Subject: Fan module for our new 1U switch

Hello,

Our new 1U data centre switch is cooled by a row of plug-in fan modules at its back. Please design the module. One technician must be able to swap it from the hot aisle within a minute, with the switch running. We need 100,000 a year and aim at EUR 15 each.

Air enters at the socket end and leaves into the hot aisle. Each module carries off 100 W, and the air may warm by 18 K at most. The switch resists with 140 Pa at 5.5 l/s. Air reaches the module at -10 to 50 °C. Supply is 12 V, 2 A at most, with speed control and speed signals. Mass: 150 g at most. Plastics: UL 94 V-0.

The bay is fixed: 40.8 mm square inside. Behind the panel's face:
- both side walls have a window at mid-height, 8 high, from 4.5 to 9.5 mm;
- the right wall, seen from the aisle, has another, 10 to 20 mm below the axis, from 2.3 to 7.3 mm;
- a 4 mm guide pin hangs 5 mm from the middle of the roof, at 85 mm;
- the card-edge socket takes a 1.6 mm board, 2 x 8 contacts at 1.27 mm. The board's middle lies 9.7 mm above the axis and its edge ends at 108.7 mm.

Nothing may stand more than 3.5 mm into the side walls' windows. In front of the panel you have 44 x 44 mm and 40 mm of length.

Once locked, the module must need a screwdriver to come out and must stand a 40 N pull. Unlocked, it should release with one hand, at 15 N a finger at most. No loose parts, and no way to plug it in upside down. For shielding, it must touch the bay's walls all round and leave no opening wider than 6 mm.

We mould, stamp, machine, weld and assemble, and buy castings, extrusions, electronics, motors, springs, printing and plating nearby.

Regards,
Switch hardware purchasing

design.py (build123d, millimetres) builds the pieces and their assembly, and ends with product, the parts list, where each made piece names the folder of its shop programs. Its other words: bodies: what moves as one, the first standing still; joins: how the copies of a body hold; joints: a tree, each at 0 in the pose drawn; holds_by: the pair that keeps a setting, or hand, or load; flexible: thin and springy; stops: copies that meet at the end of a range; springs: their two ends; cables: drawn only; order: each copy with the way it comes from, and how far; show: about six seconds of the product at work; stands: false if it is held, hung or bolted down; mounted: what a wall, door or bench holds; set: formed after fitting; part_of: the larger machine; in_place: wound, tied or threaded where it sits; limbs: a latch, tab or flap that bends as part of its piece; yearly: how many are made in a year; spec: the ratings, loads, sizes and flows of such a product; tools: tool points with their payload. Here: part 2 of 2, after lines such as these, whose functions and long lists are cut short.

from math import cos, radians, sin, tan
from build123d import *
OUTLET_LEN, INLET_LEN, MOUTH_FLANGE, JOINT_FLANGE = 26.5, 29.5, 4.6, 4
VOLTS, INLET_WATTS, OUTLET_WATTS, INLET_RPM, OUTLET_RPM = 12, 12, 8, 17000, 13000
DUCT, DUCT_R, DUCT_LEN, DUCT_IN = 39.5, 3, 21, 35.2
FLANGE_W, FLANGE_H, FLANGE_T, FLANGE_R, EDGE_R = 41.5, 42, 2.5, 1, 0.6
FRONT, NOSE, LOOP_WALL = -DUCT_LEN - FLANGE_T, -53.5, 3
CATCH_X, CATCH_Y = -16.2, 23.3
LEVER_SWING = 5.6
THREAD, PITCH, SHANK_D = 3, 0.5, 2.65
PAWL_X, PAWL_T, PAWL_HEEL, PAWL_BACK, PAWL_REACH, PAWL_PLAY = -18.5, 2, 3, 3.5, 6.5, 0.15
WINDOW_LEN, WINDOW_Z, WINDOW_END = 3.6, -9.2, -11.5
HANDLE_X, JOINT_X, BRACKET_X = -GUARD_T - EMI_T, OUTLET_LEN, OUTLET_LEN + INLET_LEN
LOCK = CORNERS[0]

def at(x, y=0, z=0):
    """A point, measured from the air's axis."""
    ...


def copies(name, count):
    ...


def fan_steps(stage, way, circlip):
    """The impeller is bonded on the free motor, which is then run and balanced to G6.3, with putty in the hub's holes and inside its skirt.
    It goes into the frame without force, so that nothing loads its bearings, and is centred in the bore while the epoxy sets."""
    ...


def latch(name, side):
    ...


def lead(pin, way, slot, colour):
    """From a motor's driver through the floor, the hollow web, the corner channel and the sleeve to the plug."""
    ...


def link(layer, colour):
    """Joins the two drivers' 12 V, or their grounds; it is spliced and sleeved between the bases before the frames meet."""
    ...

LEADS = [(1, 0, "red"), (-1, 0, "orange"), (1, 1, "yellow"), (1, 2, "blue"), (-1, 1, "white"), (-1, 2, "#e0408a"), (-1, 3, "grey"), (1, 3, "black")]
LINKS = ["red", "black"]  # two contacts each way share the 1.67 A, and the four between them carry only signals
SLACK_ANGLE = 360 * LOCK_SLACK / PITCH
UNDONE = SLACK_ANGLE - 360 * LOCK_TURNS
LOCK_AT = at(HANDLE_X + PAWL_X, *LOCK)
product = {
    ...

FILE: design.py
    "bodies": {"frame": ["Handle-1"], "inlet rotor": ["Inlet rotor-1", "Inlet impeller-1"], "outlet rotor": ["Outlet rotor-1", "Outlet impeller-1"],
               "pawl": ["Locking pawl-1"], "locking screw": ["Locking screw-1"]},

    "joins": [*[[insert, "Handle-1", "press"] for insert in copies("Insert", 4)],  # knurled and heat-set
              *[[f"{stage} stator-1", f"{stage} frame-1", "glue"] for stage in ("Inlet", "Outlet")],
              *[[f"{stage} rotor-1", f"{stage} impeller-1", "glue"] for stage in ("Inlet", "Outlet")],
              ["Header-1", "Board-1", "solder"], ["Plug-1", "Header-1", "press"],  # the plug's friction lock
              ["Rating label-1", "Inlet frame-1", "glue"], ["Serial label-1", "Outlet frame-1", "glue"], ["Code label-1", "Handle-1", "glue"],
              ["Label-1", "Inlet frame-1", "glue"], ["Label-2", "Handle-1", "glue"]],  # the first also laps the outlet frame
    "joints": [
        {"name": "inlet", "type": "hinge", "on": "frame", "moves": "inlet rotor", "at": at(JOINT_X + INLET_LEN / 2), "axis": [1, 0, 0]},
        {"name": "outlet", "type": "hinge", "on": "frame", "moves": "outlet rotor", "at": at(JOINT_X - OUTLET_LEN / 2), "axis": [-1, 0, 0]},
        # The driver works both: the patch carries the pawl to its stop, then the screw runs on
        {"name": "lock", "type": "hinge", "on": "frame", "moves": "pawl", "at": LOCK_AT, "axis": [1, 0, 0], "range": [0, 90],
         "holds_by": ["Pawl spring-1", "Locking pawl-1"]},
        {"name": "tighten", "type": "screw", "on": "pawl", "moves": "locking screw", "at": LOCK_AT, "axis": [1, 0, 0], "pitch": PITCH,
         "range": [UNDONE, SLACK_ANGLE]}],
    "stops": [*[{"joint": "lock", "at": angle, "between": ["Locking pawl-1", "Handle-1"]} for angle in (0, 90)],
              {"joint": "tighten", "at": SLACK_ANGLE, "between": ["Locking screw-1", "Washer-1"]},
              {"joint": "tighten", "at": UNDONE, "between": ["Locking screw-1", "Locking pawl-1"]}],
    "springs": [{"copy": "Pawl spring-1", "from": ["pawl", at(HANDLE_X + PAWL_X + PAWL_T, *LOCK)], "to": ["frame", at(HANDLE_X + WINDOW_END, *LOCK)]}],
    "limbs": [latch("near latch", -1), latch("far latch", 1)],  # each bends in an arc until it lands on its slot's floor
    "cables": [lead(pin, *wire) for pin, wire in enumerate(LEADS)] + [link(layer, colour) for layer, colour in enumerate(LINKS)],
    "spec": {"size": [141.2, 2 * CATCH_Y, FLANGE_H], "grams": 137, "volts": VOLTS, "watts": INLET_WATTS + OUTLET_WATTS, "rpm": INLET_RPM, "celsius": [-20, 60],
             "mates": [["Inlet frame-1", "fan 40"], ["Bracket-1", "fan 40 seat"]],  # bay, catches, fork and card edge are the maker's own
             "swap": {"pull": [-1, 0, 0], "grip": "Handle-1", "release": "near latch", "tools": True, "undo": ["Locking screw-1"]},  # both latches at once
             "air": {"in": [1, 0, 0], "watts": 100, "rise": 16},
             "flows": [{"of": "air", "in": at(BRACKET_X + 1, 0, -14), "out": at(HANDLE_X - DUCT_LEN)}],
             "loads": [{"on": "Handle-1", "newtons": 50, "way": [-1, 0, 0], "at": at(HANDLE_X + NOSE + LOOP_WALL)}]},
    "order": [
        *fan_steps("Outlet", -1, "Circlip-1"),
        *fan_steps("Inlet", 1, "Circlip-2"),
        # The plug is pushed home while the board is held just over the shelf: the leads then have no slack that could reach the impeller
        {"group": "connector", "steps": [{"put": ["Board-1"]}, {"put": ["Header-1"], "from": [0, 0, -1], "travel": 5},
                                         {"put": ["Plug-1"], "from": [-1, 0, 0], "travel": 4}]},
        {"put": ["Handle-1"]},
        {"put": ["Locking pawl-1"], "from": [0, -1, 0], "travel": 14},
        {"put": ["Pawl spring-1"], "from": [0, -1, 0], "travel": 10},
        {"put": ["Washer-1"], "from": [-1, 0, 0], "travel": 40},
        {"put": ["Locking screw-1"], "from": [-1, 0, 0], "travel": 45},  # staked at once, through the empty column
        {"put": copies("Insert", 4), "from": [1, 0, 0], "travel": 8},
        {"put": ["EMI spring-1"], "from": [1, 0, 0], "travel": 12},
        {"put": ["Guard-1"], "from": [1, 0, 0], "travel": 5},
        {"put": ["@Outlet fan"], "from": [1, 0, 0], "travel": 10},
        {"put": ["@Inlet fan"], "from": [1, 0, 0], "travel": 10},
        {"put": ["Guard-2"], "from": [1, 0, 0], "travel": 10},  # the leads are laid in its notch
        {"put": ["Bracket-1"], "from": [1, 0, 0], "travel": 10},
        {"put": copies("Long screw", 4), "from": [1, 0, 0], "travel": 90},
        {"put": ["Sleeve-1"], "in_place": "threaded"},
        {"put": ["@connector"], "path": [[0, 0, 3.7], [15, 0, 0]]},
        {"put": copies("Board screw", 2), "from": [0, 0, 1], "travel": 20},
        {"put": ["Label-1"], "from": [0, -1, 0], "travel": 8},
        {"put": ["Label-2"], "from": [0, 0, 1], "travel": 5},
        {"put": ["Rating label-1", "Serial label-1", "Code label-1"], "from": [0, 0, -1], "travel": 5}],
    "show": [{"move": {"near latch": LEVER_SWING, "far latch": LEVER_SWING}, "seconds": 0.7},
             {"move": {"near latch": 0, "far latch": 0}, "seconds": 0.5},
             {"move": {"lock": 90}, "seconds": 0.6}, {"move": {"tighten": SLACK_ANGLE}, "seconds": 0.6},
             {"move": {"inlet": 1800, "outlet": round(1800 * OUTLET_RPM / INLET_RPM)}, "seconds": 3.5, "steady": True}],
}
